We rent cleaning machines to car parks, warehouses and factories. We need a self-driving floor scrubber-dryer that lays water, scrubs, and picks the dirty water up again with nobody walking behind it. Between hires our units are dragged, bumped into racking, hosed down and handed to people who have had no training. They must survive that, be safe among passers-by, and go back out after a short visit to our workshop.

The robot works indoors at 5 to 40 °C on concrete, tiles and coated floors, often wet and gritty, and on garage ramps. It must also pick up its water in bends. A stop button must be within easy reach, and staff must be able to push a flat robot away. Dirty water must run out into a bucket, a low sink or a floor drain without anyone lifting a tank.

The maker is a medium-sized machine builder with its own metal, machining, painting and assembly shops. It has regular suppliers of mouldings, castings, rubber, springs, electronics and drives.

| Need | Target or limit |
|---|---|
| Volume | 1,000 a year |
| Length; height | 1,050 mm; 1,200 mm at most |
| Width, driving straight | 700 mm at most |
| Room to turn round | 1,200 mm at most |
| Empty mass | 150 kg at most |
| Scrubbed width | 400 mm at least |
| Water | 28 litres clean; 23 litres dirty, foam room included |
| Travel speed | 1.2 m/s |
| Running time at 750 W average | 1.6 h |
| Ramps | 12 % |
| Level pull at its handhold without overturning, empty | 140 N |
| Touching an obstacle at 0.25 m/s | stops without pushing it |
| Floor edge ahead, 1.2 m/s, wet floor | stops short of it |
| Our charging docks | two contacts, 371 and 411 mm above the floor, on bars at least 80 mm wide |
| Changing brushes and squeegee | without tools |

# The design

**What the ramp and the hirer ask**

I plan for 135 kg empty and 163 kg with the clean tank full. A 12 % ramp then pulls back with 163 × 9.81 × 0.119 = 190 N. I allow 32 N for rolling and 70 N for brushes and squeegee. On 200 mm wheels that is 292 × 0.1 / 2 = 14.6 N m a wheel.

The harder case is a person hauling on the handle of an empty robot, because a short, tall machine tips easily.

**Turning in an aisle**

Two driven wheels stand on one axle line, with a castor under the nose. The furthest point of the front lies 491 mm from the middle of the axle, so the robot turns within about 980 mm.

A single steered and driven front wheel would turn as tightly. Empty, though, it carries only about 28 kg and grips with 28 × 9.81 × 0.5 = 137 N, where the ramp needs 158 N. The main wheels carry the other 107 kg.

Each wheel is a bought hub motor with 15 N m rated, 30 N m peak, a brake and two 6004 bearings either side of the tyre's middle. With the dirty tank full it carries about 625 N, 56 mm outside its clamp. That is 35 N m, or about 52 MPa in the axle between its flats; the motor's maker must confirm that load with shocks. A latching lever behind the rear door frees both brakes for pushing. On a ramp the robot would run away, so a spring-return grip on the handle must replace the latch.

**Scrubbing between axle and castor**

The frame's front wall stands 50 mm ahead of the axle, and the castor sweeps back to 328 mm. One disc of 400 mm does not fit into those 278 mm. Two 236 mm brushes side by side do. With their centres 226 mm apart, the bristles mesh by 10 mm, leave no stripe and scrub 462 mm.

The deck's weight, about 20 kg, loads the brushes. Each needs roughly 0.4 × 98 N × 0.095 m = 3.7 N m, and its motor gives 9 N m.

Four parallel links keep the deck level, and a self-locking actuator of 750 N lifts the 206 N of deck and links. The pin runs in a slot, so the lowered deck floats: 20 mm down for bristle wear and 25 mm up for ramp crests.

**Picking water up in a bend**

The squeegee is 683 mm wide over its rear blade. If it were fixed, a turn of 300 mm radius would leave a wet stripe: the inner brush edge runs 156 mm from the turning centre, and the blade's tip only reaches in to 208 mm. I let the squeegee trail from a post on the axle line and swing 30° each way, which brings the blade to 98 mm.

The outer edge sets the width. At 700 mm radius, still swung by about 30°, the brush reaches 955 mm out. A blade of 596 mm would stop at 915 mm; this one reaches 959 mm.

At 250 mm radius the tip would swing past the turning centre and leave 24 mm wet, so the controller scrubs no turn tighter than 300 mm. It shuts off the water and lifts the brushes 0.7 m before a tighter one, so that the squeegee has passed all they wetted.

The squeegee rolls 3° on a pin to follow the floor. Its carrier has open slots under two hand knobs, so a snagged bar pulls out instead of bending. A second actuator lifts it by a wire rope. The weight and the two press-down springs need about 180 N of its 300 N.

**Two tanks that drain by gravity**

A low dirty tank would need a pump to empty into a sink. I put it on top, with its floor at 700 mm, and accept a higher centre of mass. A stretch hose with a cock empties it, and hangs under the handle when parked.

The clean tank forms the orange body and wraps round a dry well for electronics, fan and plumbing. A separate shell round a tank would add about 1.2 m × 0.4 m × 4 mm of ABS, or 2 kg, and a second set of fixings.

The fan can pull 11 kPa. On 0.18 m² of tank floor that is 2 kN, so nine screws tie the floor to the steel shelf, about 220 N each. Whether the inserts and the tank's flat walls stand this when warm is still to be worked out and tested.

**Keeping it upright**

The empty centre of mass is estimated at 77 mm ahead of the axle and 340 mm high. The nose lifts at 135 × 9.81 × 0.077 / 0.938 = 109 N on the handle, which is too little. Two sprung castors therefore ride 4 mm above the floor, 145 mm behind the axle, and land after 1.6° of tilt. Their preload of 200 N each raises the limit to (90 + 58) / 0.938 = 158 N.

They also serve on the ramp. With only the dirty tank full, the centre of mass lies 71 mm ahead of the axle and 403 mm high. The slope leaves 71 - 0.12 × 403 = 23 mm, and a start at 0.6 m/s² needs 25 mm, so they may land.

**Steel inside, plastic outside**

The frame is laser-cut S235 in 3.04, 4.76 and 6.35 mm, bent or rolled where needed, welded in jigs and powder coated. At 1,000 a year this needs no press tools. The squeegee's arm, carrier and body live in dirty water and are stainless.

Covers are injection-moulded ABS, mostly 3 to 4 mm thick and drafted along one draw; holes across the draw are drilled in jigs, and the camera's slot in the top cover takes a slide. The tanks are rotationally moulded HDPE, 4.5 and 6 mm thick. Such tanks shrink unevenly, so all but one of their main screws run in slots that allow 3 mm each way. Threaded inserts sit in blind bosses, and no screw opens a tank to the outside.

The foam guard takes knocks first. A steel bow close behind the shell passes hard blows to the frame.

**Power, stopping and seeing**

A 25.6 V, 50 Ah lithium iron phosphate pack lies between the wheels. It holds 1,280 Wh, or 1.7 h at 750 W. Brass bars in the nose meet the dock and stay dead until it answers.

The stop button opens both sides of the contactor's coil and drops the drivers' safe torque inputs. The brakes close while the computer stays on. Two independent controllers each read the bumper strip and the drop-off sensors.

Lidars and cameras steer. Two sensors watch the floor 500 mm ahead of the castor. Pump, filter, valve, motors, fan, actuators and sensors are bought.

**Leads and hoses**

The harness climbs in front of the pump, filter and valve, through grommets and trimmed slots. An 11 mm kerb keeps spilt water out of the slot over the battery plug, and a hood and a splash wall shield the power board. The suction hose gives 300 mm, of which the swing takes 70.

**Building and mending it**

The frame comes first, then the anti-tip castors, the deck on its links, the wheels, front castor, squeegee arm and battery. The plumbing and a pre-assembled tower follow. The dirty tank and front band go on, the clean tank slides on from the front, then come the base shells, squeegee, sensors, lid and door.

The rear door opens on most serviceable parts. Pulling off a side cap uncovers a plunger that pushes the brush off its magnets.

**Check against the brief**

- Length: met, 918 mm straight and about 931 mm with the squeegee swinging. Height: met, 1,050 mm.
- Width: met, 694 mm straight over the squeegee's rollers; that leaves only 6 mm, to be checked. Fully swung, the squeegee reaches 405 mm from the middle on one side.
- Turning room: met, 980 mm.
- Mass: 135 kg estimated; to be weighed.
- Scrubbed width: met, 462 mm.
- Water: 28 and 23 litres by estimate; to be tested by filling. The full switch stops work at 20 litres, so the robot needs draining before the clean tank is empty.
- Speed: met, 115 rpm gives 1.2 m/s.
- Running time: met when new and warm, 1.7 h at 750 W from full to empty; to be tested at 5 °C, where the cells give less. A pack that has lost more than 6 % of its capacity falls short. The buyer must say whether aged packs count; then it has to be larger.
- Ramp: 14.6 of 15 N m at the estimated mass, with the peak for starting. That margin is thin, and any larger pack eats into it, so torque, wet grip and stability are all to be tested, with the squeegee down and with such a pack; if torque falls short, the hub motors must be stronger. Their brakes must hold 190 × 0.1 / 2 = 9.5 N m each, which has yet to be specified.
- Pull: 158 N calculated; to be tested.
- Touch at 0.25 m/s: the guard gives 12 mm, which needs 2.6 m/s². On a wet floor at 1.95 m/s² the stop takes 16 mm: missed there by at least 4 mm, and to be tested on a dry one. The guard must give 16 mm plus the run before the brakes bite, to be measured, and still clear the dock. The squeegee's rollers reach 347 mm from the middle and the contact strip only 279 mm, so they can push a foot or a post that the strip has passed by: missed there too. The steering must keep the squeegee's whole width clear, up to 405 mm on the inside of a bend.
- Floor edge: missed until the stop and the delay are measured. Wet braking alone takes 370 mm of the 500 mm seen; to be tested. That leaves 130 / 1,200 = 0.11 s to react, so the sensors must look further ahead, as far as the measured stop and delay ask, and still let the robot over ramp crests.
- Dock: met, bars 94 mm wide at both heights.
- Changes without tools: met for brushes and the whole squeegee. New blades need a hex key.
- Drying in bends: met by calculation from 300 mm radius up. At 700 mm the blade reaches 959 - 955 = 4 mm past the brush, to be tested on a wet floor; if that falls short, the brushes can shrink toward 400 mm of scrubbed width.
- Stop button and draining: met, by a button on the lid about 1 m up and the stretch hose, led out through the open door. Over the closed door's lip, 782 mm up, a tank filled to less than that height wouldn't start to run. Pushing: met on the level by the brake lever if staff first take the squeegee off. The lowered brushes stand still and drag with 2 × 0.4 × 98 = 78 N, so it takes 32 + 78 = 110 N, and up to 180 N with the squeegee on, to be tested; missed on ramps, where the place, pull and cables of the spring-return grip are still to be worked out.
- Hosing down, rough handling and use without training: to be tested.
- Work at 40 °C: not shown; the heat of fan, drivers and computer in the closed well must be worked out and measured.

Some weak spots remain. The battery comes out only after the squeegee, the rear shell, its strap and the lift rope are off and two hoses are moved aside; this must be timed, and the buyer must say how long a short workshop visit may last. The stopping chain has no safety rating yet; it needs rated sensors and controllers, proved to ISO 13849-1. Raising the squeegee while it is swung stalls its actuator, so the controller must first drive straight until it has swung back. The recess over the screen has no drain, and empties only when the lid is raised; it needs one. The door has no check strap and must not be leaned on; it needs one, with hinges and post worked out for a leaning person. The lid's hinge holes allow ±0.5 mm, while the moulded tank may vary by about ±1 mm, so the holes must become wider or slotted, to suit the first tanks as measured.

The model that follows doesn't have these changes yet: the spring-return grip, the deeper guard, the longer look ahead, the rated stopping chain, the screen recess's drain, the lid's wider hinge holes, and the door's strap with its hinges and post. I release it only once they are in, with a larger pack too if aged packs count or a cold one falls short.

design.py (build123d, millimetres) builds the pieces and their assembly, and ends with product, the parts list, where each made piece names the folder of its shop programs. Its other words: bodies: what moves as one, the first standing still; joins: how the copies of a body hold; joints: a tree, each at 0 in the pose drawn; stops: copies that meet at the end of a range; loops: pins that close a linkage; couples: gears, screws, belts and cables; rolls: how it runs on the floor; springs: their two ends; cables: drawn only; order: each copy with the way it comes from, and how far; show: about six seconds of the product at work; along: threaded on before the wire is fixed; slings: cloth or cord fast to two bodies; bends: pressed aside as the other moves; carries: the load of its use; yearly: how many are made in a year; spec: the ratings, loads, sizes and flows of such a product; drives: what moves each axis; tools: tool points with their payload. Part 1 of 7:

FILE: design.py
"""Autonomous floor scrubber robot. X forward, Y left, Z up; the origin lies on the floor under the drive axle."""

import functools
import math

from build123d import *


# A ring is (x, y, radius): an outline runs round its rings as a belt does. A profile is a row of (radius, z).
HEIGHT = 1050
SIDES = (-1, 1)
THICK, PLATE, SHEET, THIN, FOIL = 6.35, 4.76, 3.04, 2.28, 1.52  # stock gauges
BEND_R = 5
CLEAR = {3: 3.4, 3.5: 4, 4: 4.5, 5: 5.5, 6: 6.6, 8: 9}  # clearance holes by screw
PILOT = {3.5: 2.8}  # pilot holes for tapping screws
INSERTS, INSERT_END = {6: (9, 15), 4: (6, 10)}, 2  # socket and length of a barbed insert by thread, and the socket's rounded end
INSERT_ROOM = 1  # for the melt under an insert; it is set hot into a blind boss, as the mould can't hold it
TANK_HOLE, TANK_SLOT = 8, 4  # under flanged screws; the slots point to a tank's middle, and take 3 each way of shrinkage and warmth
SEAL_HIGH, SEAL_FITTED, SEAL_LAND = 6, 4, (10, 20)  # the hollow lid seal, free and squeezed, and its place round the mouth
SQUEEZE, GROMMET_WALLS = 0.3, 3  # of rubber in its seat; both walls of a grommet
PANEL_THREAD, PANEL_HOLE = 22, 22.3  # 22 mm panel devices

# ---------------------------------------------------------------- grey base
BASE_WALL, BASE_BOTTOM, BASE_TOP, BASE_SEAM, BASE_LIP = 4, 54, 332, 64, 15
NOSE_X, NOSE_PROFILE = 180, [(292, 50), (279, 550)]
FLANK_RING_X, FLANK_FLARE = -120, 5
# The bevel on the rim, from the seam to the middle of the front panel: (on the outer face, on the inner edge)
BASE_RIM = [
    ((-40, -288, 315), (-40, -274, 329)), ((30, -287, 315), (30, -273, 329)), ((110, -286, 315), (110, -272, 329)),
    ((190, -285, 315), (189, -271, 329)), ((260, -277, 315), (256, -263, 329)), ((325, -249, 315), (318, -237, 329)),
    ((380, -206, 315), (370, -196, 329)), ((405, -176, 315), (391, -171, 329)), ((426, -143, 318), (405, -153, 332)),
    ((428, -138, 360), (408, -145, 362)), ((428, -135, 420), (408, -141, 420)), ((427, -132, 482), (407, -138, 486)),
    ((429, -127, 513), (409, -133, 526)), ((442, -100, 515), (428, -98, 528)), ((456, -50, 515), (442, -48, 528)),
    ((461, 0, 515), (447, 0, 528)),
]
SLOT_END, SLOT_FLOOR, SLOT_ROOF, SLOT_R, SLOT_DRAFT, SLOT_EDGE = 278, 146, 278, 24, 4, 7
THROAT_RING = (288, 132, 75)
THROAT_X = THROAT_RING[0] + THROAT_RING[2]
THROAT_SCREWS = [(side * 108, z) for side in SIDES for z in (178, 250)]
CHIN_BOTTOM, CHIN_HALF_LOW, CHIN_HALF_TOP, CHIN_R, CHIN_DRAFT = 204, 46, 92, 14, 0.8
CHIN_LIDAR_X, CHIN_LIDAR_D, CHIN_LIDAR_HIGH, CHIN_LIDAR_PCD = 432, 58, 48, 42
PAD_X, PAD_Z, PAD_HALF, PAD_HIGH = 464, 391, 53, 33
CONTACT_LONG, CONTACT_HIGH, CONTACT_THICK, CONTACT_SUNK, CONTACT_SCREW_Y = 94, 12, 10, 12, 30
CONTACT_THREAD, PILLAR_HOLE, PILLAR_HIGH = 6, 10, 10  # a brass pillar takes the current from each contact through the wall
TERMINAL_THICK, TERMINAL_LONG, TERMINAL_WASHER = 1.2, 22, (5.3, 10, 0.5)
CONTACT_ZS = [PAD_Z + side * 20 for side in SIDES]
CAP_X, CAP_Z, CAP_D, CAP_HOLE, CAP_WALL, COLLAR_FOOT_D, COLLAR_HIGH = 146, 197, 104, 84, 2.5, 120, 8
CAP_RIBS, CAP_GRIP = 8, 0.2  # thin ribs hold a side cap in its grommet
CAP_EYE_X, CAP_EYE_D = 32, 10  # the round eye at the front end of a cap's grip
LAMP_Y, LAMP_Z, LAMP_D = 249, 218, 34
SONAR_Y, SONAR_Z, SONAR_LONG, SONAR_HIGH, SONAR_YAW = 164, 214, 40, 20, 25
EDGE_Y, EDGE_Z, EDGE_LONG, EDGE_HIGH = 54, 195, 28, 16  # the small sensors beside the chin
EDGE_TILT, EDGE_LEAD_Y = 21, 62  # they watch the floor 500 ahead of the castor and out past both tyres; a stop from 1.2 m/s on a wet floor takes 370
TAIL_X, TAIL_PROFILE = 25, [(278, 40), (286, 100), (284, 310), (270, 342)]
TAIL_FLANK = [(-140, 281), (48, 285), (62, 292)]
TAIL_CREASE, TAIL_CREASE_SLOPE = [(66, 20), (200, 20), (200, 290), (-44, 290)], [(256, 70), (296, -4)]
TAIL_NOTCH_X, TAIL_NOTCH_Z = 26, 252
TAIL_ARCH_HALF, TAIL_ARCH_TOP = 186, 150  # opening for the squeegee arm
TAIL_PORT_HALF, TAIL_PORT_TOP = 100, 294  # opening for the suction hose
TAIL_SCREWS = [(side * 140, z) for side in SIDES for z in (185, 250)]
FLANK_STAY_X, FLANK_STAY_LEG, FLANK_STAY_ZS = 58, (256, 282), (102, 192, 250)  # a stay over each wheel holds the flanks of both shells at the seam
TONGUE_FOOT, TONGUE_RUN, TONGUE_ZS = (25, 126), 24, (171, 181)  # a channel in each flank; its middle from the stay, and its height in the rear and the front shell
TONGUE_SPAN, TONGUE_LONG, TONGUE_LEAD, TONGUE_SLOT = (11, 21), 39, (8, 3.5), (10.8, 5)  # its tongues enter the stay as the shell slides on
GUARD_SECTION = [(0, 0), (14, 0), (17, 4), (17, 24), (3, 38), (0, 38)]
GUARD_R, GUARD_Z, GUARD_ANGLE, GUARD_RAMP = 292, 56, 68, 4
STRIP_LEAD, STRIP_HOLE = (40, 75), 10  # angle and height of the way for the strip's lead and plug
STRIP_Z, STRIP_HIGH, STRIP_THICK = 71, 8, 2

# ---------------------------------------------------------------- orange body, which is the clean water tank
TANK_WALL, TANK_BOTTOM, TANK_EDGE = 4.5, 340, 8.5
WAIST_X, SHOULDER_X = 35, 12
HULL = [(330, 183, 292, 291), (620, 176, 277, 281), (860, 158, 257, 277)]  # z, x of the nose, its radius, radius at the shoulder
SEAM_LINE = [(46, 300), (26, 645), (-128, 880)]
SEAM_R, SEAM_GAP = 66, 6
WELL_X, WELL_Y, WELL_PROFILE, WELL_BLEND = 208, 55, [(100, 300), (100, 570), (185, 686), (185, 900)], 24
# The bevel on the rim, from the shoulder to the middle of the crest: (on the outer face, on the inner edge)
TANK_RIM = [
    ((-175, -255, 778), (-165, -224, 807)), ((-130, -261, 778), (-120, -229, 807)), ((-92, -266, 778), (-75, -234, 807)),
    ((-48, -272, 776), (-22, -239, 807)), ((-14, -276, 733), (8, -240, 759)), ((18, -278, 690), (36, -240, 719)),
    ((55, -278, 691), (66, -240, 720)), ((125, -276, 693), (125, -240, 721)), ((200, -273, 695), (200, -240, 722)),
    ((250, -263, 696), (243, -237, 723)), ((298, -245, 697), (282, -225, 724)), ((364, -197, 698), (336, -191, 725)),
    ((398, -152, 699), (368, -150, 725)), ((419, -112, 703), (383, -120, 728)), ((422, -90, 742), (387, -107, 762)),
    ((420, -78, 780), (389, -101, 803)), ((419, -66, 804), (391, -86, 837)), ((424, -34, 805), (393, -42, 836)),
    ((426, 0, 805), (393, 0, 836)),
]
TANK_RIM_CROWN = 3
NOTCH_X, NOTCH_TOP, NOTCH_HALF_LOW, NOTCH_HALF_TOP, NOTCH_R = 378, 535, 166, 150, 26
WINDOW_LOW, WINDOW_TOP, WINDOW_HALF_LOW, WINDOW_HALF_TOP, WINDOW_R = 694, 791, 80, 52, 12
WINDOW_THICK, WINDOW_LINE_HALF = 2.5, 54
FLAP_GATE_Y, DOOR_GATE_X, TAIL_GATE_X = -281.4, -253.6, -258.8  # small flats where the sprues are cut off
PORT_Z, PORT_D, PORT_TILT = 742, 50, 35  # the bore for the oblique camera looks down at the floor ahead
PORT_CAMERA_D, PORT_CAMERA_LONG, PORT_SUNK, PORT_KEY, PORT_LEAD_Z = 44, 18, 24, (4, 2), 780
FLAP_X, FLAP_LONG, FLAP_WALL = 122, 144, 2.5
FLAP_SECTION = [(-279.5, 636), (-277.5, 694), (-263, 711), (-249, 722)]  # inner face at the rear edge
FLAP_NARROWS = 4
FLAP_AXIS, FLAP_LUG_Y, FLAP_LUG, FLAP_PIN_D, FLAP_PIN_LONG = (-244, 729), 22, 4, 3, 60
FLAP_WASHER, FLAP_GAP = (3.2, 7, 0.5), 0.6  # wave washers between the lugs keep the flap open
EAR_TOP, EAR_HALF, EAR_THICK, EAR_SCREW, EAR_NOTCH = 752, 52, 3.5, (38, 741), (24, 4)
EAR_SLOT = 6  # long, under each screw's head; the two slots take 2 each way of the tank's shrinkage between its inserts
FILLER_FLOOR, FILLER_LONG, FILLER_Y, FILLER_D = 652, 100, 245, 40
FUNNEL = [(652, 35, 222, 268), (666, 48, 212, 271), (693, 49, 208, 272)]  # z, half length, inner and outer side
FUNNEL_WALL, FUNNEL_NECK, FUNNEL_WEIR, BUNG_GRIP = 2.5, 7, (40, 668), 0.15  # what runs over leaves by the weir, outside the body
OUTLET_AT, OUTLET_D, OUTLET_LONG = (190, 362), 16, 40  # y and z on the rear face
LEVELS_AT, LEVEL_D, LEVEL_STEM = [(240, 372), (235, 614)], 16, 11  # y and z of the low and the full switch on the rear face
TANK_SCREWS, TANK_MIDDLE = [(x, side * y) for side in SIDES for x, y in ((130, 240), (290, 205))], (210, 0)

# ---------------------------------------------------------------- rear door
DOOR_WALL, DOOR_BOTTOM = 3.5, 342
ANGLE_LEG, ANGLE_PAD = 32, 0.6  # steel angles bonded inside the door
HOOP_D, HOOP_WALL, HOOP_START, HOOP_SWEEP = 16, 1.5, 93, 162.3  # a tube from the stile's corner to the catch carries the door's free edge
DOOR_PROFILE = [(290, 320), (279, 612), (283, 628), (277, 778), (262, 798), (205, 806)]
DOOR_NOTCH_X, DOOR_NOTCH_TOP, DOOR_SWING = -24, 631, 110
DOOR_AXIS, DOOR_HINGE_ZS = (-24, -270), (388, 598)
POST_Y, POST_FLANGE_Y, POST_SCREWS = -265, -176, [(y, z) for y in (-242, -190) for z in (400, 550)]
HINGE_LONG, HINGE_BARREL, HINGE_LEAF, HINGE_WIDE, HINGE_SCREW = 50, 10, 3, 22, (13, 15)
CATCH_AT, CATCH_SIZE = (262, 470), (20, 5.8)  # y and z of the pot magnet
PULL_X, PULL_ZS = 4, (500, 580)  # finger notch in the free edge
DOOR_HOSE_YS, DOOR_HOSE_Z = (32, 88), 782  # notch in the lip, through which the drain hose rises

# ---------------------------------------------------------------- recovery tank with its cheeks, and the handle
DRUM_WALL, DRUM_BOTTOM, DECK_Z, DECK_CHAMFER = 6, 700, 952, 20
DRUM_RING = (-35, 76, 160)
CHEEK_Y = DRUM_RING[1] + DRUM_RING[2]
CHEEK_FOOT_X, CHEEK_LEAN, CHEEK_CHAMFER_Y = 222, 12, 207
MOUTH_RINGS, MOUTH_DEEP, MOUTH_LIP = [(-35, 100, 50), (135, 100, 50)], 30, 5.5  # the sunk rim stiffens the deck against the fan's suction
MOUTH_GUSSET = (10, -55, 95)  # one corner of the mouth is cut rounder, and takes the lid's lanyard
DRUM_DATUM = (24, 16)  # the one screw in a round hole
DRUM_SCREWS = [(x, side * 146) for side in SIDES for x in (-90, 30, 150)] + [(-150, 0), DRUM_DATUM, (150, 0)]  # they tie the floor to the shelf against the suction
FAN_AT, HOSE_AT, DRAIN_AT, DRAIN_D = (-48, -35), (-50, 84), (-5, 200), 27
PIPE_D, PIPE_BORE, PIPE_FLANGE, PIPE_SPIGOT, PIPE_HIGH = 38, 32, (50, 3), 36, 198  # takes 38 mm suction hose
HEAD_REACH, HEAD_D, PUSH_FIT = 56, 50, 0.06  # the heads on the standpipes pull off for cleaning
CAGE_DROP, CAGE_TURN = 58, -40  # the fan's intake stands high, and is turned away from the inlet
INLAY = [(-72, 924), (-60, 895), (-26, 889), (36, 812), (172, 812), (196, 920)]
INLAY_THICK, INLAY_RADII = 1.5, [3, 4, 6, 12, 12, 12]
HANDLE_D, HANDLE_WALL, HANDLE_R, HANDLE_LEG, HANDLE_TILT = 28, 2, 210, 64, 21
HANDLE_ROOT, HANDLE_TIP, TIP_WALL = (-2, 840), 32, 3.6
BOSS_RUN, BOSS_SIZE, BOSS_BORE, BOSS_PLUG = 21, (16, 10), 7.5, 11  # a steel boss in each leg takes its screw, behind a flush plug
HANDLE_Y = CHEEK_Y + HANDLE_D / 2
STAY_HALF, STAY_LOW, STAY_SCREWS = 40, 852, (52, 34, 883)  # under the middle of the handle; the screws' pitches and middle
FULL_AT = (110, 120)  # the level switch on the front face trips at 20 litres, 20 under the fan's demister
FORK_AT, FORK_Z, CUFF_D, CUFF_LONG, DRAIN_HOSE_D = (-224, 60), 874, 36, 16, 32  # the drain hose is parked under the handle, with its mouth 85 above the water
DRAIN_RISER = (-212, 50)  # it rises between the tank and the door

# ---------------------------------------------------------------- black band, top cover and lid
BAND_WALL, BAND_RING, BAND_FLARE = 3, (210, 48), 8
BAND_PROFILE = [(181, 706), (165, 921)]
BAND_SCREWS = [(side * 28, z) for side in SIDES for z in (790, 896)]
BAR_ANGLES, BAR_Z, BAR_LONG, BAR_WIDE, BAR_STUD = (31, 37), 828, 78, 12, 10
POD_AT, POD_TILT, POD_YAW, POD_SIZE = (269, 221, 803), 32, 9, (98, 32, 27)
POD_MOUNT, POD_WALL, POD_SCREWS = (-2, 54, 22), 2.5, (10, 36)  # from, to and half height along the camera
POD_EARS, POD_EAR_R, PLUG_HOLE = [(run, side * 31) for run in (14, 42) for side in SIDES], 6.5, 16
POD_MIDDLE, POD_PORT_D = sum(POD_SCREWS) / 2, 36  # hole in the band for a camera's cable
POD_STAY_ANGLE, POD_STAY_SWEEP, POD_STAY_TOP, POD_STAY_STEP = 61.5, 25, 860, (6, 17)  # a steel stay behind the band carries each camera
POD_LEAD = (815, 63.5)  # height and angle of the cable's hole in it
COVER_WALL, COVER_PROFILE, COVER_SCREW = 3, [(172, 916), (171, 932), (151, 952)], (299, 132)
BROW_X, BROW_HALF, BROW_LOW, BROW_TOP = 415, 70, 886, 957
BROW_SLOT_Z, BROW_SLOT_LONG, BROW_SLOT_HIGH = 924, 94, 20
LIDAR_X, LIDAR_D, LIDAR_Z, LIDAR_CAP, LIDAR_PCD, TURRET_D = 336, 88, 974, 12, 64, 104
LIDAR_GAP, SEAT_BORE, SEAT_SCREWS = 0.75, 25, [(x, side * 58) for x in (299, 345) for side in SIDES]  # the lidar stands on the mast, clear of the cover
COVER_REAR = 275  # the cover lifts straight off over the lidar
COVER_SEAL, LIDAR_SEAL = (5, 10, 2), (6, 967, 1)  # sponge under its rear edge: land, height and squeeze; round the lidar's seat: cord, z and squeeze
STEP_X, STEP_HALF, STEP_TOP = (286, 316), 76, 963
LID_WALL, LID_RINGS = 3, [(20, 62, 0), (94, 62, 0)]
LID_PROFILE = [(150, 956), (149, 967), (145, 972), (118, 975)]
PLATEAU_RINGS, LID_TOP = [(5, 75, 100), (80, 75, 100)], 976.5
GRIP_X, GRIP_HALF, LID_CATCH_X = -168, 50, -150  # the grip at the rear of the lid, and the magnet catch under it
SCREEN_X, SCREEN_Z, SCREEN_OPEN, SCREEN_BEVEL, SCREEN_RAMP = 14, 962, (140, 220), 17, 34  # 10.1 inch panel
SCREEN_LEDGE, SCREEN_RIM, SCREEN_SEAL = 6, 8, (3, 2)  # the seal lies between the lid's ledge and the screen's rim; its height free and squeezed
SCREEN_SEAT = SCREEN_Z - LID_WALL - SCREEN_SEAL[1]
SCREEN_SCREWS = [(SCREEN_X + way * 55, side * 134) for way in SIDES for side in SIDES]
STOP_AT, START_AT, STOP_TRAVEL = (150, -22), (136, 68), 4
LID_AXIS, LID_HINGE_Y, LID_SWING = (247, DECK_Z + HINGE_BARREL / 2), 72, 80
LID_BAR, LID_BAR_HALF = [(188, 962), (239, 962), (239, 967), (207, 972), (188, 972)], 93  # takes the hinges' screws
PAN_WALL, PAN_Z, PAN_FLOOR, PAN_FLANGE, PAN_GAP = 4.6, DECK_Z + SEAL_FITTED, 914, 26, 5
PAN_STEP, PAN_STEP_Z = (50, 66), 935  # the pan is shallow over the standpipes
PAN_EARS = [(x, 178, 8) for x in (-20, 120)]  # its screws lie outside the seal
PAN_SCREWS = [(x, side * y) for side in SIDES for x, y, r in PAN_EARS]
LANYARD_Y, LANYARD_XS, LANYARD_SIZE = -124, (-60, 30), (15, 1.2)  # from the tank's mouth to the pan; it stops the lid 16 short of the lidar
LANYARD_WASHER, LANYARD_HOLE = (4.3, 12, 1), 6  # its shoulder passes through the webbing, and takes the screw's load
SEAL_WASHER = (4.3, 9, 0.8)  # keeps the screw in the pan airtight
LID_CABLE_AT, LID_CABLE_HOLE, LID_CABLE_PITCH = (282, 112), 16, 5

# ---------------------------------------------------------------- running gear and chassis
WHEEL_D, WHEEL_WIDE, WHEEL_Y, TYRE_THICK = 200, 48, 200, 7
AXLE_D, AXLE_FLATS, AXLE_IN = 20, 17, 68
HUB_BEARING, HUB_BEARING_ZS = (AXLE_D, 42, 12), (1, 33)  # 6004
AXLE_Z = WHEEL_D / 2
CLAMP_SIZE, CLAMP_Y, CLAMP_SCREW_X, CLAMP_GAP = (64, 32, 32), 152, 21, 0.5
FLOOR_Z = AXLE_Z + AXLE_FLATS / 2
TUB_REAR, TUB_FRONT, TUB_HALF, TUB_TOPS = -165, 50, 175, (262, 310)
TOP_Z = TANK_BOTTOM - THICK
SIDE_REAR, SIDE_FRONT, TIE_Z = TUB_REAR - 6, 320, 136
SIDE_OUTLINE = [(SIDE_REAR, FLOOR_Z), (56, FLOOR_Z), (78, TIE_Z), (SIDE_FRONT, TIE_Z), (SIDE_FRONT, TOP_Z), (SIDE_REAR, TOP_Z)]
HEEL_X, HEEL_Y, HEEL_CLEAR = -145, 146, 4  # sprung anti-tip castors land when the robot has rocked back 1.6 degrees, and set it down again
HEEL_REACH, HEEL_RISE = 44, 20  # they give way at the foot of an 8 degree ramp
HEEL_PLATE, HEEL_HOLES = (92, 56, 3), (76, 42)
TUB_DRAIN, TUB_DRAIN_D = (-110, 98), 14
SIDE_WINDOWS = [(-115, 0, 175, 280), (110, 225, 190, 290)]
TOP_R, TOP_FRONT = 262, 372
DUCT_AT, DUCT_D, ROPE_X, ROPE_SLOT = (-174, 72), 54, -196, (-206, -178, -38, 38)
HARNESS_SLOT, SLOT_CORNER, WATER_HOLE, FRONT_HOLE = (46, 84, -108, 108), 10, (120, 98), (257, 68)
HARNESS_KERB = 11  # round the slot; spilt water runs off the top plate's edges, and not down on to the battery's plug
WATER_HOLE_D, FRONT_HOLE_D, CAMERA_HOLE_D = 24, 30, 18
LEVER_AT, LEVER_SIZE, LEVER_PIVOT, LEVER_SWING, BOWDEN_Y, BOWDEN_HOLE = (-118, 0), (50, 26, 38), 28, 60, 145, 12  # hand release of the brakes
WEB_X, WEB_HALF, WEB_WINDOW, NOSE_STAY_X = THROAT_X - BASE_WALL, 124, (56, 110), 300
CASTOR_X, CASTOR_D, CASTOR_WIDE, CASTOR_HIGH, CASTOR_TRAIL = 396, 75, 25, 100, 30
CASTOR_PLATE, CASTOR_HOLES = (67, 77, 2.5), (51.5, 61.5)
FOOT_SPAN, RIB_Y, FOOT_CLEAR = (346, 436), 44, 140  # the castor's foot reaches round the deck, and carries the bow behind the guard
BOW_R, BOW_LOW, BOW_LEAD_R, BOW_HOLE = 286, 62, 250, STRIP_HOLE + GROMMET_WALLS
CLIFF_AT, CLIFF_SIZE = (425, 100), (28, 6, 22)  # drop-off sensors ahead of the castor
BATTERY_SIZE, TRAY_HALF, TRAY_SIDE = (184, 230, 190), 116, 30  # the battery slides out rearward, under the top plate
TRAY_Z = TOP_Z - BATTERY_SIZE[2] - 3
BATTERY_X = TUB_FRONT - PLATE - BATTERY_SIZE[0] / 2
DOCK_Z, DOCK_SIZE, DOCK_NOSE, DOCK_EAR = 282, (70, 36, 30), (56, 24, 10), 3.5  # the plug that it slides on to
STRAP_SCREW_Y, STRAP_Z, STRAP_WIDE, STRAP_PAD_Y, STRAP_PAD = 140, 220, 30, 80, (25, 28)

# ---------------------------------------------------------------- brush deck and its lift
BRUSH_X, BRUSH_Y, BRUSH_D, DISC_D, BRISTLE_HIGH, BRUSH_TOP = 200, 113, 236, 224, 28, 46  # the bristles mesh by 10, and leave no stripe
TUFTS, TUFT_D = 20, 20
PLATE_Z, PLATE_R, RIM_LOW, SKIRT_THICK = 70, 122, 46, 3
SKIRT_LOW, SKIRT_SLOT, SKIRT_SLIT = 10, 10, (3, 36)  # the skirt clears half of the bristles' wear, and is set up in its slots for the rest; slits let it bend aside
SKIRT_SCREW_Z = (RIM_LOW + PLATE_Z) / 2
# Places on one half of the skirt, as (y, angle)
SKIRT_SCREWS = [(y, angle) for y in (20, 95) for angle in (0, 180)] + [(BRUSH_Y, angle) for angle in (45, 90, 135)]
SKIRT_SLITS = [(y, angle) for y in (38, 76) for angle in (0, 180)] + [(BRUSH_Y, angle) for angle in range(9, 180, 18)]
PLATE_TOP = PLATE_Z + THICK
MOTOR_D, MOTOR_HIGH, MOTOR_FLANGE_D, MOTOR_PILOT, MOTOR_PCD, SHAFT_D, SHAFT_END = 90, 196, 96, 40, 80, 14, 35
KEY_SIZE, KEY_Z, KEYWAY = (5, 5, 20), 52, (5.05, SHAFT_D / 2 + 2.3)  # DIN 6885 key; the hub's keyway is D10
HUB_D, HUB_BOSS_D, HUB_PILOT_D, HUB_PCD, HUB_ZS = 84, 30, 40, 64, (34, BRUSH_TOP, 56, 65)
HUB_CONE = 8  # leads the brush on
MAGNET_SIZE, HUB_WASHER = (12, 3), (6.4, 20, 4)
NOZZLE_AT, NOZZLE_D, NOZZLE_HIGH, ORIFICE = (138, 98), 10, 34, 1.2  # the orifices share the water evenly between the brushes
PLUNGER_AT, PLUNGER_GAP, PLUNGER_STROKE = (146, 197), 4, 14  # behind each side cap; it pushes the brush off its magnets
LINK_LONG, LINK_WIDE, LINK_DROP, LINK_X, LINK_ZS = 150, 26, 20, 70, (150, 230)
LINK_TUBE = (20, 2)
LINK_REACH = math.sqrt(LINK_LONG**2 - LINK_DROP**2)
LUG_Y, PIN_D, PIN_HOLE, PIN_PLAY = 50, 10, 10.2, 0.06
BUSH_SIZE = (PIN_D, 12, 7, 18, 1)  # bore, outside, length, flange and its thickness
WELD_PLAY = 0.8  # beside what swings between welded lugs
LINK_Y = LUG_Y + PLATE + WELD_PLAY + BUSH_SIZE[4]
CLIPS = {6: (5, 11, 0.7), 10: (8, 16, 1), 16: (12, 23, 1.3)}  # DIN 6799 by shaft: groove, outside, thickness
DECK_LIFT = 40
RAM_SHUT, RAM_STROKE, RAM_EYE, RAM_PIN, RAM_HOLE = 165, 60, 20, 6, 6.2
DECK_RAM_AT = (272, 317)
CLEVIS_GAP, CLEVIS_WIDE, CLEVIS_REACH = RAM_EYE + 2 * WELD_PLAY, 24, TOP_Z - DECK_RAM_AT[1]
DECK_FLOAT = RAM_STROKE - DECK_LIFT + 25  # the deck sinks 20 as its bristles wear, and rides 25 up; the crest of an 8 degree ramp takes 13
LIFT_SHOULDER, LIFT_WELL = 10, (25, 44)  # the lugs stand on their shoulders, and reach down through the deck with the rod's eye
LINK_GRIP, RAM_GRIP = 2 * (LINK_Y + THICK) + WELD_PLAY, CLEVIS_GAP + 2 * PLATE + WELD_PLAY

# ---------------------------------------------------------------- squeegee
REAR_ARC, FRONT_ARC = (35, 414, 55), (168, 490, 40)  # x of the centre, radius of the blade's seat, half angle; swung, the blade outreaches the brushes in bends
RAIL_LOW, BAR_TOP, BAR_LIP, BLADE_THICK, STRAP_HIGH, BLADE_SCREW_Z = 22, 55, 6, 3, 20, 37
RAIL_TOP = BAR_TOP - THICK
BLADE_SCREW_STEPS = (-0.92, -0.46, 0, 0.46, 0.92)  # of the half angle
BLADE_NOTCHES, BLADE_NOTCH = 8, (6, 8)
ROLLER_AT, ROLLER_D, ROLLER_ZS, SHOULDER = (-197, 304), 86, (11, 27), (8, 20)
KNOB_AT, KNOB_D, KNOB_HIGH, KNOB_STUD = (-329, 146), 40, 43, 16
PITCH_SCREWS, PITCH_LONG = [(x, side * 130) for side in SIDES for x in (-303, -350)], 16  # they set the blades' pitch
STUB_X, STUB_HIGH, STUB_WALL = -350, 40, 2
TRAIL_AT, TRAIL_D, TRAIL_WIDE, BLADE_FLEX = (-402, 100), 50, 18, 3  # the wheels land when the blades have bent over
TRAIL_Z, TRAIL_LUG_Y = TRAIL_D / 2 + BLADE_FLEX, TRAIL_AT[1] - SHOULDER[1] / 2
TRAIL_HOLES = [(0, 0), (-10, -2), (-20, 2)]  # three heights for the wheels set how far the blades bend
SWING, SQUEEGEE_LIFT = 30, 14
POST_D, POST_LOW, POST_COLLAR, SWING_BUSH = 16, 22, (30, 4), (16, 18, 12, 24, 1)
POST_TOP = FLOOR_Z + PLATE - 0.5
YOKE_HALF, YOKE_FRONT, YOKE_REAR, YOKE_LOW, YOKE_ROOF = 25, 18, -47, 29, (-96, 88)
YOKE_TOP = FLOOR_Z - POST_COLLAR[1] - SWING_BUSH[4]
ARM_AXIS, ARM_EAR, ARM_SPAN = (-34, 39), 11, (-58, -240)
ARM_HALF = YOKE_HALF + 0.5 + SHEET
ARM_GRIP = 2 * ARM_HALF + WELD_PLAY
ROLL, ROLL_Z, ROLL_BUSH, ROLL_FRONT, ROLL_REAR = 3, 36, (16, 18, 7, 24, 1), -164, -297  # the bar rolls on a pin, and follows the floor
ROLL_GRIP = ROLL_FRONT - ROLL_REAR + ROLL_BUSH[4] + WELD_PLAY
CARRIER_Z = BAR_TOP + SHEET + 1  # its tongue meets the arm at both ends of the roll
CARRIER = [(-222, 19), (-244, 19), (-290, 124), (-316, 162), (-340, 162), (-360, 138), (-360, 118), (-322, 60)]
SPRING_AT, SPRING_D, SPRING_WIRE, SPRING_FREE, SPRING_SEAT = (-80, 12), 15, 1.8, 48, 8
SPRING_LONG = YOKE_ROOF[1] + SPRING_SEAT - BAR_TOP - SHEET
BUFFER_REACH, BUFFER_D, BUFFER_PIN = 80, 20, 12
TRAVEL_SWING, TRAVEL_REACH, TRAVEL_LONG = 10, 140, 42  # the arm is raised on a straight run, between two longer buffers; the lowered one swings under them

# ---------------------------------------------------------------- tower, electrics and plumbing
TOWER_Y, TOWER_X, TOWER_HALF, TOWER_FOOT, TOWER_SCREW = 122, 50, 156, 152, (138, 141)
SHELF_Z = DRUM_BOTTOM - PLATE
SHELF_OUTLINE = [(-218, 30), (-150, 30), (-124, 165), (206, 165), (252, 226), (297, 208), (333, 182), (333, 62), (386, 62)]
KNEE_DEEP, KNEE_TIP = 130, (376, 12)  # two knees under the shelf carry the mast's ribs back to the panel
TOWER_WINDOW, TOWER_LEAD_Z = (-140, -62, 420, 640), 448
PANEL_X, PANEL_LOW, PANEL_WAYS = 90, 352, [(*sorted((side * 92, side * 114)), 372, 476) for side in SIDES]
MAST_HALF, MAST_TOP, MAST_REAR, MAST_HEAD = 48, 944, 288, (310, 144)
MAST_SLOT, MAST_RIB_Y, RIB_HOLE = (34, 933.5), 41, (322, 873)  # the computer lifts out through the slot
HOOD_Z, HOOD_DEEP, HOOD_HALF = 477, 34, 90  # keeps drips off the board
SPLASH_X, SPLASH_TOP, SPLASH_GAP = -10, 500, 1  # a wall between the tower's sides shuts the board off from the plumbing
SPLASH_SCREWS = [(side * 114, z) for side in SIDES for z in (360, 488)]
FAN_D, FAN_HIGH, FAN_EAR_R, FAN_EAR = 130, 140, 74, 4
MUFFLER, EXHAUST_AT, EXHAUST_D = (-92, -37, -120), (-178, -72), 40  # a hose leads the damp air out through the tail
BOARD_SIZE, BOARD_Z, BOARD_HOLES, STANDOFF = (170, 110, 1.6), 416, (160, 100), 10
DRIVER_SIZE, DRIVER_Y, DRIVER_ZS, DRIVER_SOCKETS = (136, 90, 30), -38, (532, 636), (22, -22, 14)
CONTACTOR_SIZE, FUSE_SIZE, SWITCHGEAR_Y = (44, 60, 48), (30, 64, 26), 82
BRANCH_SIZE, BRANCH_Z, BRANCH_TAB = (44, 24, 20), 584, 14
PUMP_SIZE, PUMP_AT, VALVE_SIZE, COIL_SIZE = (56, 100, 60), (-20, -196), (34, 50, 32), (30, 24)
MANIFOLD_SIZE, FILTER_SIZE, FILTER_AT, BOWL_SIZE = (34, 50, 32), (44, 44, 34), (-55, OUTLET_AT[0]), (40, 45)
VALVE_X, VALVE_Z, MANIFOLD_Z, MANIFOLD_PORT = -51, 537, 637, 16  # on the tower's right side, over the pump's outlet and behind the door
TAIL_LONG, PORT_RISE = 12, OUTLET_AT[1] - TANK_BOTTOM  # hose tails
COMPUTER_SIZE, COMPUTER_X, COMPUTER_SOCKETS = (52, 62, 130), 319, (17, 15)
CAMERA_SIZE, CAMERA_SCREW_Y = (90, 25, 26), 22.5
EAR = (7, 2.5)  # reach to the screw and thickness of the ears on bought boxes
TAIL_RAM_AT = (ROPE_X, SHELF_Z - CLEVIS_REACH)
PLUGS = {  # the power board's connectors: y and height above the board's middle
    "feed": (58, 44), "switched": (34, 44), "coil": (12, 44), "brush bus": (-14, 44), "wheel bus": (-38, 44), "computer": (-62, 44),
    "stop": (68, 22), "dirty level": (68, 6), "clean full": (68, -10), "clean level": (68, -26),
    "squeegee": (-68, 22), "valve": (-68, 2), "pump": (-68, -18), "battery": (-32, -20),
    "left lamp": (62, -45), "left sonar": (45, -45), "left cliff": (28, -45), "bumper": (12, -45),
    "deck": (-10, -45), "right cliff": (-28, -45), "right sonar": (-45, -45), "right lamp": (-62, -45),
}


# ---------------------------------------------------------------- outlines and bodies that several pieces share
UP = (Align.CENTER, Align.CENTER, Align.MIN)
DOWN = (Align.CENTER, Align.CENTER, Align.MAX)
FAR = 1200
X, Y, Z = Vector(1, 0, 0), Vector(0, 1, 0), Vector(0, 0, 1)


def level(z):
    return Plane.XY.offset(z)


def across(x):
    """The plane at x; its own axes are Y and Z."""
    return Plane.YZ.offset(x)


def along(y):
    """The plane at y; its own axes are X and Z."""
    return Plane.XZ.offset(-y)


def belt(rings, plane=Plane.XY, grow=0.0):
    """The face inside a belt round the rings, taken anticlockwise; a negative radius is a hollow corner."""
    rings = [(Vector(x, y), r + grow) for x, y, r in rings]
    pairs = list(zip(rings, rings[1:] + rings[:1]))
    turns = [math.atan2((b - a).Y, (b - a).X) - math.acos((ra - rb) / (b - a).length) for (a, ra), (b, rb) in pairs]
    edges = []
    for k, (ring, after) in enumerate(pairs):
        come, go = turns[k - 1], turns[k]
        sweep = (go - come) % math.tau if ring[1] > 0 else -((come - go) % math.tau)
        spots = [c + Vector(math.cos(t), math.sin(t)) * r for (c, r), t in ((ring, come), (ring, come + sweep / 2), (ring, go), (after, go))]
        edges += [Edge.make_three_point_arc(*spots[:3]), Edge.make_line(*spots[2:])]
    return plane * Face(Wire(edges))


def both_sides(rings):
    """Rings of the left side, from the rear forward, with their twins on the right."""
    return [(x, -y, r) for x, y, r in rings] + rings[::-1]


def corners(points, radii):
    """The rings that round an anticlockwise polygon's corners."""
    radii = radii if isinstance(radii, (list, tuple)) else [radii] * len(points)
    rings = []
    for k, radius in enumerate(radii):
        here = Vector(points[k])
        back, ahead = (Vector(points[k - 1]) - here).normalized(), (Vector(points[(k + 1) % len(points)]) - here).normalized()
        centre = here + (back + ahead).normalized() * (radius / math.sin(math.acos(back.dot(ahead)) / 2))
        rings.append((centre.X, centre.Y, math.copysign(radius, ahead.cross(back).Z)))
    return rings


def box_rings(x0, x1, y0, y1, radius):
    return corners([(x0, y0), (x1, y0), (x1, y1), (x0, y1)], radius)


def shifted(path, by):
    """A polyline moved to its left, with mitred corners: inward, for a profile that rises."""
    ways = [(Vector(b) - Vector(a)).normalized() for a, b in zip(path, path[1:])]
    lefts = [Vector(-way.Y, way.X) for way in ways]
    spots = [Vector(p) + (a + b) * (by / (1 + a.dot(b))) for p, a, b in zip(path, lefts[:1] + lefts, lefts + lefts[-1:])]
    return [(p.X, p.Y) for p in spots]


def radius_at(profile, z):
    (r0, z0), (r1, z1) = next(pair for pair in zip(profile, profile[1:]) if z <= pair[1][1])
    return r0 + (r1 - r0) * (z - z0) / (z1 - z0)


def lofted(*faces, ruled=True):
    return Solid.make_loft([face.outer_wire() for face in faces], ruled)


def turret(rings, profile, inset=0.0):
    """The body whose outline is the belt round the rings, each grown by the profile's radius at every height."""
    return lofted(*(belt(rings, level(z), r) for r, z in shifted(profile, inset)))


def prism(face, way):
    return Solid.extrude(face, Vector(way))


def block(x0, x1, y0, y1, z0, z1):
    return Solid.make_box(x1 - x0, y1 - y0, z1 - z0, Plane((x0, y0, z0)))


def rod(start, way, diameter, length, end_diameter=None):
    place = Plane(origin=start, z_dir=way)
    return Solid.make_cone(diameter / 2, end_diameter / 2, length, place) if end_diameter else Solid.make_cylinder(diameter / 2, length, place)


def above_rim(stations, inset=0.0, crown=0.0, reach=(-0.3, 1.3)):
    """All that lies above a bevel which runs through the stations and their twins on the left, sunk by inset."""
    rows = [[Vector(p) for p in pair] for pair in stations]
    rows += [[Vector(p.X, -p.Y, p.Z) for p in pair] for pair in rows[-2::-1]]
    spans = len(rows) - 3

    def spot(t, s):
        k = min(max(int(t), 0), spans - 1)
        u = t - k
        weights = ((1 - u) ** 3, 3 * u**3 - 6 * u**2 + 4, -3 * u**3 + 3 * u**2 + 3 * u + 1, u**3)
        return sum(((outer + (inner - outer) * s) * (w / 6) for (outer, inner), w in zip(rows[k:k + 4], weights)), Vector(0, 0, 4 * crown * s * (1 - s)))

    def sunk(t, s):
        normal = (spot(t + 0.01, s) - spot(t - 0.01, s)).cross(spot(t, s + 0.01) - spot(t, s - 0.01))
        return spot(t, s) - normal.normalized() * inset

    grid = [[sunk(i / 4, reach[0] + (reach[1] - reach[0]) * j / 4) for j in range(5)] for i in range(4 * spans + 1)]
    return prism(Face.make_surface_from_array_of_points(grid, tol=0.3, min_deg=5, max_deg=5), (0, 0, 400))


def sharp_edges(solid, least=5):
    beside = {}
    for face in solid.faces():
        for edge in face.edges():
            beside.setdefault(edge, []).append(face)
    return [e for e, faces in beside.items() if len(faces) == 2 and faces[0].normal_at(e @ 0.5).get_angle(faces[1].normal_at(e @ 0.5)) > least]


def folded(path, thickness, plane, radius=BEND_R):
    """The section of a bent sheet: the path is one of its faces, and the metal lies to the path's left."""
    other = shifted(path, thickness)
    face = Face(Wire.make_polygon([*path, *other[::-1]]))
    for k in range(1, len(path) - 1):
        left_turn = (Vector(path[k]) - Vector(path[k - 1])).cross(Vector(path[k + 1]) - Vector(path[k])).Z > 0
        for spot, outside in ((path[k], left_turn), (other[k], not left_turn)):
            face = face.fillet_2d(radius + thickness * outside, [face.vertices().sort_by_distance(spot)[0]])
    return plane * face


def at(point, way=Z):
    """A place at the point whose own z looks the given way."""
    return Plane(origin=point, z_dir=way).location


def circle_of(count, diameter, start=0):
    turns = [math.radians(start + 360 * k / count) for k in range(count)]
    return [(diameter / 2 * math.cos(t), diameter / 2 * math.sin(t)) for t in turns]


def drill(places, diameter, depth, above=0.0):
    """Holes in the part being built: from each place down its own z."""
    with Locations(*[place * Pos(0, 0, above) for place in places]):
        Cylinder(diameter / 2, depth + above, align=DOWN, mode=Mode.SUBTRACT)


def turn(outline, mode=Mode.ADD):
    """Revolves an outline of (radius, z) about Z, in the part being built."""
    revolve(Face(Wire.make_polygon([(r, 0, z) for r, z in outline])), Axis.Z, mode=mode)


def ring(inner, outer, low, high):
    return [(inner / 2, low), (outer / 2, low), (outer / 2, high), (inner / 2, high)]


def pierce(spots, diameter):
    """Round holes in the sketch being drawn."""
    with Locations(*spots):
        Circle(diameter / 2, mode=Mode.SUBTRACT)


def cut_out(x0, x1, y0, y1, radius):
    """A window in the sketch being drawn."""
    add(belt(box_rings(x0, x1, y0, y1, radius)), mode=Mode.SUBTRACT)


def tank_slots(spots, middle):
    """Slots in the sketch being drawn, along which a tank's screws move as it shrinks or swells about its middle."""
    for x, y in spots:
        with Locations((x, y)):
            if (x, y) == middle:
                Circle(CLEAR[6] / 2, mode=Mode.SUBTRACT)
            else:
                SlotCenterToCenter(TANK_SLOT, TANK_HOLE, rotation=math.degrees(math.atan2(y - middle[1], x - middle[0])), mode=Mode.SUBTRACT)


def pairs(x, y):
    """A spot and its twin on the other side."""
    return [(x, side * y) for side in SIDES]


def grid(long, wide, x=0, y=0):
    return [(x + way * long / 2, y + side * wide / 2) for way in SIDES for side in SIDES]


def insert_seats(places, d, inset=0.0):
    """The moulded sockets of inserts, or the blind bosses that close over them inside a tank."""
    socket, long = INSERTS[d]
    with BuildPart() as seat:
        turn(ring(0, socket + 2 * inset, -long - INSERT_ROOM - inset, 2))
        fillet(seat.edges().filter_by(GeomType.CIRCLE).sort_by(Axis.Z)[0], INSERT_END + inset)
    return [place * seat.part for place in places]


# ---------------------------------------------------------------- grey base
def nose_body(inset=0.0):
    return turret([(NOSE_X, 0, 0), (FLANK_RING_X, 0, FLANK_FLARE)], NOSE_PROFILE, inset)


def nose_place(angle, z, inset=0.0):
    """On the round nose, looking level and outward."""
    out = X.rotate(Axis.Z, angle)
    return at(Vector(NOSE_X, 0, z) + out * (radius_at(NOSE_PROFILE, z) - inset), out)


def cap_place(side):
    """On the flat flank of the base, looking outward."""
    flank = nose_body().faces().filter_by(lambda f: abs(f.normal_at().Y) > 0.99).sort_by(Axis.Y)[0 if side < 0 else -1]
    return Plane(flank.find_intersection_points(Axis((CAP_X, 0, CAP_Z), Y * side))[0][0], flank.normal_at().cross(Z), flank.normal_at()).location


def chin_place():
    """Under the chin, looking down."""
    return Pos(CHIN_LIDAR_X, 0, CHIN_BOTTOM) * Rot(0, 180 - CHIN_DRAFT, 0)


def lidar_slot(inset=0.0):
    """The slot across the nose, less the throat behind it and the chin that hangs into it."""
    side = corners([(SLOT_END, SLOT_FLOOR + SLOT_DRAFT), (520, SLOT_FLOOR), (520, SLOT_ROOF + SLOT_DRAFT), (SLOT_END, SLOT_ROOF)], [SLOT_R, 2, 2, SLOT_R])
    x, y, r = THROAT_RING
    throat = prism(belt(both_sides([(200, y + SLOT_DRAFT, r), THROAT_RING]), level(100), -inset), (0, 0, 220))
    chin = corners([(-CHIN_HALF_LOW, CHIN_BOTTOM), (CHIN_HALF_LOW, CHIN_BOTTOM), (CHIN_HALF_TOP, SLOT_ROOF + 20), (-CHIN_HALF_TOP, SLOT_ROOF + 20)], CHIN_R)
    chin = lofted(*(belt(chin, across(CHIN_LIDAR_X + run), -run * math.tan(math.radians(CHIN_DRAFT)) - inset) for run in (-100, 100)))
    return prism(belt(side, along(-FAR / 2), inset), Y * FAR).cut(throat, chin)


@functools.cache
def base_front_body(inset=0.0):
    """The front of the base as one solid, or the room inside it."""
    with BuildPart() as body:
        add(nose_body(inset))
        add(lidar_slot(inset), mode=Mode.SUBTRACT)
        mouth = [e for e in sharp_edges(body.part) if e.center().X > SLOT_END - 10 and SLOT_FLOOR - 10 < e.center().Z < SLOT_ROOF + 10]
        fillet([e for e in mouth if all(math.hypot(v.X - NOSE_X, v.Y) > 270 for v in e.vertices())], SLOT_EDGE - inset)
        pad = box_rings(-PAD_HALF, PAD_HALF, PAD_Z - PAD_HIGH, PAD_Z + PAD_HIGH, 8)
        add(lofted(belt(pad, across(PAD_X - 30), 28 - 1.4 * inset), belt(pad, across(PAD_X - inset), -0.4 * inset)))
        for z in CONTACT_ZS:  # pockets for the charging contacts
            pocket = box_rings(-CONTACT_LONG / 2, CONTACT_LONG / 2, z - CONTACT_HIGH / 2, z + CONTACT_HIGH / 2, 0.5)
            add(lofted(belt(pocket, across(PAD_X - CONTACT_SUNK - inset), 0.4 + inset), belt(pocket, across(PAD_X + 5), 0.7 + inset)), mode=Mode.SUBTRACT)
        add(above_rim(BASE_RIM, inset, reach=(-0.5, 2.2)), mode=Mode.SUBTRACT)
    return body.part

def base_front_mouth():
    """The opening inside the lip of the rim."""
    top, height = NOSE_PROFILE[1]
    low = SLOT_ROOF + 30
    return turret([(NOSE_X, 0, 0), (FLANK_RING_X, 0, FLANK_FLARE)], [(radius_at(NOSE_PROFILE, low) - BASE_LIP, low), (top - BASE_LIP, height + 5)])


def base_front_keep():
    """The front of the base ends at the seam, and its lower edge rises a little for draft."""
    side = [(BASE_SEAM, BASE_BOTTOM - 2), (520, BASE_BOTTOM + 3), (520, 560), (BASE_SEAM, 560)]
    return prism(Face(Wire.make_polygon([(x, -FAR / 2, z) for x, z in side])), Y * FAR)


@functools.cache
def base_front_moulding():
    with BuildPart() as base:
        add(base_front_body())
        add(base_front_body(BASE_WALL), mode=Mode.SUBTRACT)
        add(base_front_mouth(), mode=Mode.SUBTRACT)
        add(base_front_keep(), mode=Mode.INTERSECT)
        cored = [(at((THROAT_X, y, z), X), CLEAR[5], BASE_WALL) for y, z in THROAT_SCREWS] + [(at((SLOT_END, y, LAMP_Z), X), PANEL_HOLE, BASE_WALL + 1) for x, y in pairs(0, LAMP_Y)]
        cored += [(at((PAD_X - CONTACT_SUNK, side * CONTACT_SCREW_Y, z), X), CLEAR[4], BASE_WALL) for side in SIDES for z in CONTACT_ZS]
        cored += [(at((PAD_X - CONTACT_SUNK, 0, z), X), PILLAR_HOLE, BASE_WALL) for z in CONTACT_ZS]
        ovals = [prism(belt([(side * y + way * (long - high) / 2, z, high / 2) for way in SIDES], across(THROAT_X + 1)), -X * 32)
                 for y, z, long, high in ((SONAR_Y, SONAR_Z, SONAR_LONG, SONAR_HIGH), (EDGE_Y, EDGE_Z, EDGE_LONG, EDGE_HIGH)) for side in SIDES]
        add(bores(cored) + ovals, mode=Mode.SUBTRACT)
    return base.part


def base_front_holes():
    """Holes that are drilled after moulding: (place, diameter, depth)."""
    inside = chin_place() * at((0, 0, -BASE_WALL), -Z)
    chin = [(chin_place() * at((x, y, -BASE_WALL), -Z), CLEAR[3], 6) for x, y in circle_of(3, CHIN_LIDAR_PCD)]
    return [*chin, (inside, PLUG_HOLE, 6), (nose_place(*STRIP_LEAD), STRIP_HOLE, 6), *[(cap_place(side), CAP_HOLE, 6) for side in SIDES]]


def bores(holes):
    return [Solid.make_cylinder(d / 2, depth + 1.5, Plane(place).offset(-depth)) for place, d, depth in holes]


def with_holes(shape, holes):
    with BuildPart() as drilled:
        add(shape)
        add(bores(holes), mode=Mode.SUBTRACT)
    return drilled.part


def make_base_front():
    return with_holes(base_front_moulding(), base_front_holes())


@functools.cache
def base_rear_body(inset=0.0):
    with BuildPart() as body:
        flank = shifted(TAIL_FLANK, -inset)  # the bulge over the wheel
        flank.append((90, flank[-1][1] + 1))
        with BuildSketch():
            Polygon(*[(x, -y) for x, y in flank], *flank[::-1], align=None)
        extrude(amount=BASE_TOP + 20)
        crease = corners(TAIL_CREASE, 14)
        sections = [(side * (y - 0.6 * inset), grow - inset) for side in SIDES for y, grow in TAIL_CREASE_SLOPE[::side]]
        add(lofted(*(belt(crease, along(y), grow) for y, grow in sections)), mode=Mode.INTERSECT)
        add(block(-FAR, FAR, -FAR, FAR, TAIL_PROFILE[2][1] - 2 - inset, FAR), mode=Mode.SUBTRACT)
        add(turret([(TAIL_X + 175, 0, 4), (TAIL_X, 0, 0)], TAIL_PROFILE, inset))
    return body.part


def base_rear_keep():
    side = [(TAIL_GATE_X, BASE_BOTTOM + 2), (BASE_SEAM - 1, BASE_BOTTOM - 2), (BASE_SEAM - 1, TAIL_NOTCH_Z - 1), (TAIL_NOTCH_X, TAIL_NOTCH_Z), (TAIL_NOTCH_X - 4, BASE_TOP), (TAIL_GATE_X, BASE_TOP - 4)]
    return prism(belt(corners(side, [1, 1, 1, 14, 3, 1]), along(-FAR / 2)), Y * FAR)


def tail_wells(grow=0.0):
    """Wells for the screws that hold the rear of the base to the chassis."""
    return [rod((TUB_REAR - 3 + grow, y, z), -X, 12 + 2 * grow, 100, 15 + 2 * grow) for y, z in TAIL_SCREWS]


def make_base_rear():
    with BuildPart() as base:
        add(base_rear_body())
        add(base_rear_body(BASE_WALL).cut(*tail_wells(3)), mode=Mode.SUBTRACT)
        add(tail_wells(), mode=Mode.SUBTRACT)
        drill([at((TUB_REAR, y, z), X) for y, z in TAIL_SCREWS], CLEAR[5], 4)
        add(base_rear_keep(), mode=Mode.INTERSECT)
        arch = box_rings(-TAIL_ARCH_HALF, TAIL_ARCH_HALF, 0, TAIL_ARCH_TOP, 40)
        port = box_rings(-TAIL_PORT_HALF, TAIL_PORT_HALF, 0, TAIL_PORT_TOP, 40)
        for rings in (arch, port):
            add(lofted(belt(rings, across(-300), 3), belt(rings, across(-100))), mode=Mode.SUBTRACT)
    return base.part


def tongue_places(side):
    """On the inner face of the rear and of the front shell's flank; own x looks at the seam, and own z inward."""
    places = []
    for way, room, z in zip(SIDES, (base_rear_body(BASE_WALL), nose_body(BASE_WALL)), TONGUE_ZS):
        point, out = max(room.find_intersection_points(Axis((FLANK_STAY_X + way * TONGUE_RUN, 0, z), Y * side)), key=lambda hit: hit[0].Y * side)
        places.append(Plane(point, Z.cross(out) * (way * side), -out).location)
    return places


def make_flank_tongue():
    """A channel whose flanges run on as pointed tongues."""
    (wide, high), (near, far), (lead, taper) = TONGUE_FOOT, TONGUE_SPAN, TONGUE_LEAD
    flange = [(-wide / 2, -far), (wide / 2, -far), (wide / 2, near), (TONGUE_LONG - lead, near), (TONGUE_LONG, near + taper), (TONGUE_LONG, far - taper), (TONGUE_LONG - lead, far), (-wide / 2, far)]
    with BuildPart() as tongue:
        extrude(folded([(-high / 2, far), (-high / 2, 0), (high / 2, 0), (high / 2, far)], FOIL, across(-wide / 2), FOIL), wide / 2 + TONGUE_LONG, dir=X)
        with BuildSketch(Plane.XZ):
            add(belt(corners(flange, 1)))
        extrude(amount=high, both=True, mode=Mode.INTERSECT)
    return tongue.part


def make_flank_stay():
    """Stands out from a side plate over the tyre, and reaches down outside it."""
    (inner, outer), (low, knee, top), root = FLANK_STAY_LEG, FLANK_STAY_ZS, TUB_HALF + PLATE
    tongues = [(place * Pos(TONGUE_RUN, way * (TONGUE_FOOT[1] - FOIL) / 2, sum(TONGUE_SPAN) / 2)).position for place in tongue_places(1) for way in SIDES]
    with BuildPart() as stay:
        with BuildSketch():
            add(belt(corners([(0, knee), (inner, knee), (inner, low), (outer, low), (outer, top), (0, top)], [4, 8, 4, 4, 4, 4])))
            cut_out(-FAR, root, 0, FAR, 1)
            with Locations(*[(round(p.Y, 1), round(p.Z, 1)) for p in tongues]):
                RectangleRounded(*TONGUE_SLOT, 1, mode=Mode.SUBTRACT)
        extrude(amount=SHEET)
    return stay.part


def guard_ramp(side):
    """The line in plan along which an end of the guard is bevelled: its inner and its outer end."""
    depth = max(r for r, z in GUARD_SECTION)
    return [(X * r).rotate(Axis.Z, side * angle) for r, angle in ((GUARD_R + 3, GUARD_ANGLE), (GUARD_R + depth, GUARD_ANGLE - GUARD_RAMP))]


def on_nose(section, low):
    """A section of (standing off, rising) that lies on the nose, as (radius, rising)."""
    return [(radius_at(NOSE_PROFILE, low + z) + 0.05 + off, z) for off, z in section]


def guard_holes():
    deep = max(off for off, z in GUARD_SECTION)
    return [(Pos(-NOSE_X, 0, -GUARD_Z) * nose_place(*STRIP_LEAD, -deep), STRIP_HOLE, deep + 1)]


def guard_moulding():
    """Integral-skin foam: it gives 12 behind the contact strip while the brakes stop the robot."""
    with BuildPart() as guard:
        with BuildSketch(Plane.XZ.rotated((0, 0, -GUARD_ANGLE))):
            Polygon(*on_nose(GUARD_SECTION, GUARD_Z), align=None)
        revolve(axis=Axis.Z, revolution_arc=2 * GUARD_ANGLE)
        for side in SIDES:
            a, b = guard_ramp(side)
            add(prism(Face(Wire.make_polygon([a + (a - b) * 0.1, b + (b - a) * 0.1, b * 1.1, a * 1.1])), Z * 50), mode=Mode.SUBTRACT)
    return guard.part


def make_guard():
    return with_holes(guard_moulding(), guard_holes())


def make_bumper_strip():
    angle, face = GUARD_ANGLE - GUARD_RAMP, max(off for off, z in GUARD_SECTION)
    with BuildPart() as strip:
        with BuildSketch(Plane.XZ.rotated((0, 0, -angle))):
            Polygon(*on_nose(ring(2 * face, 2 * (face + STRIP_THICK), 0, STRIP_HIGH), STRIP_Z), align=None)
        revolve(axis=Axis.Z, revolution_arc=2 * angle)
    return strip.part
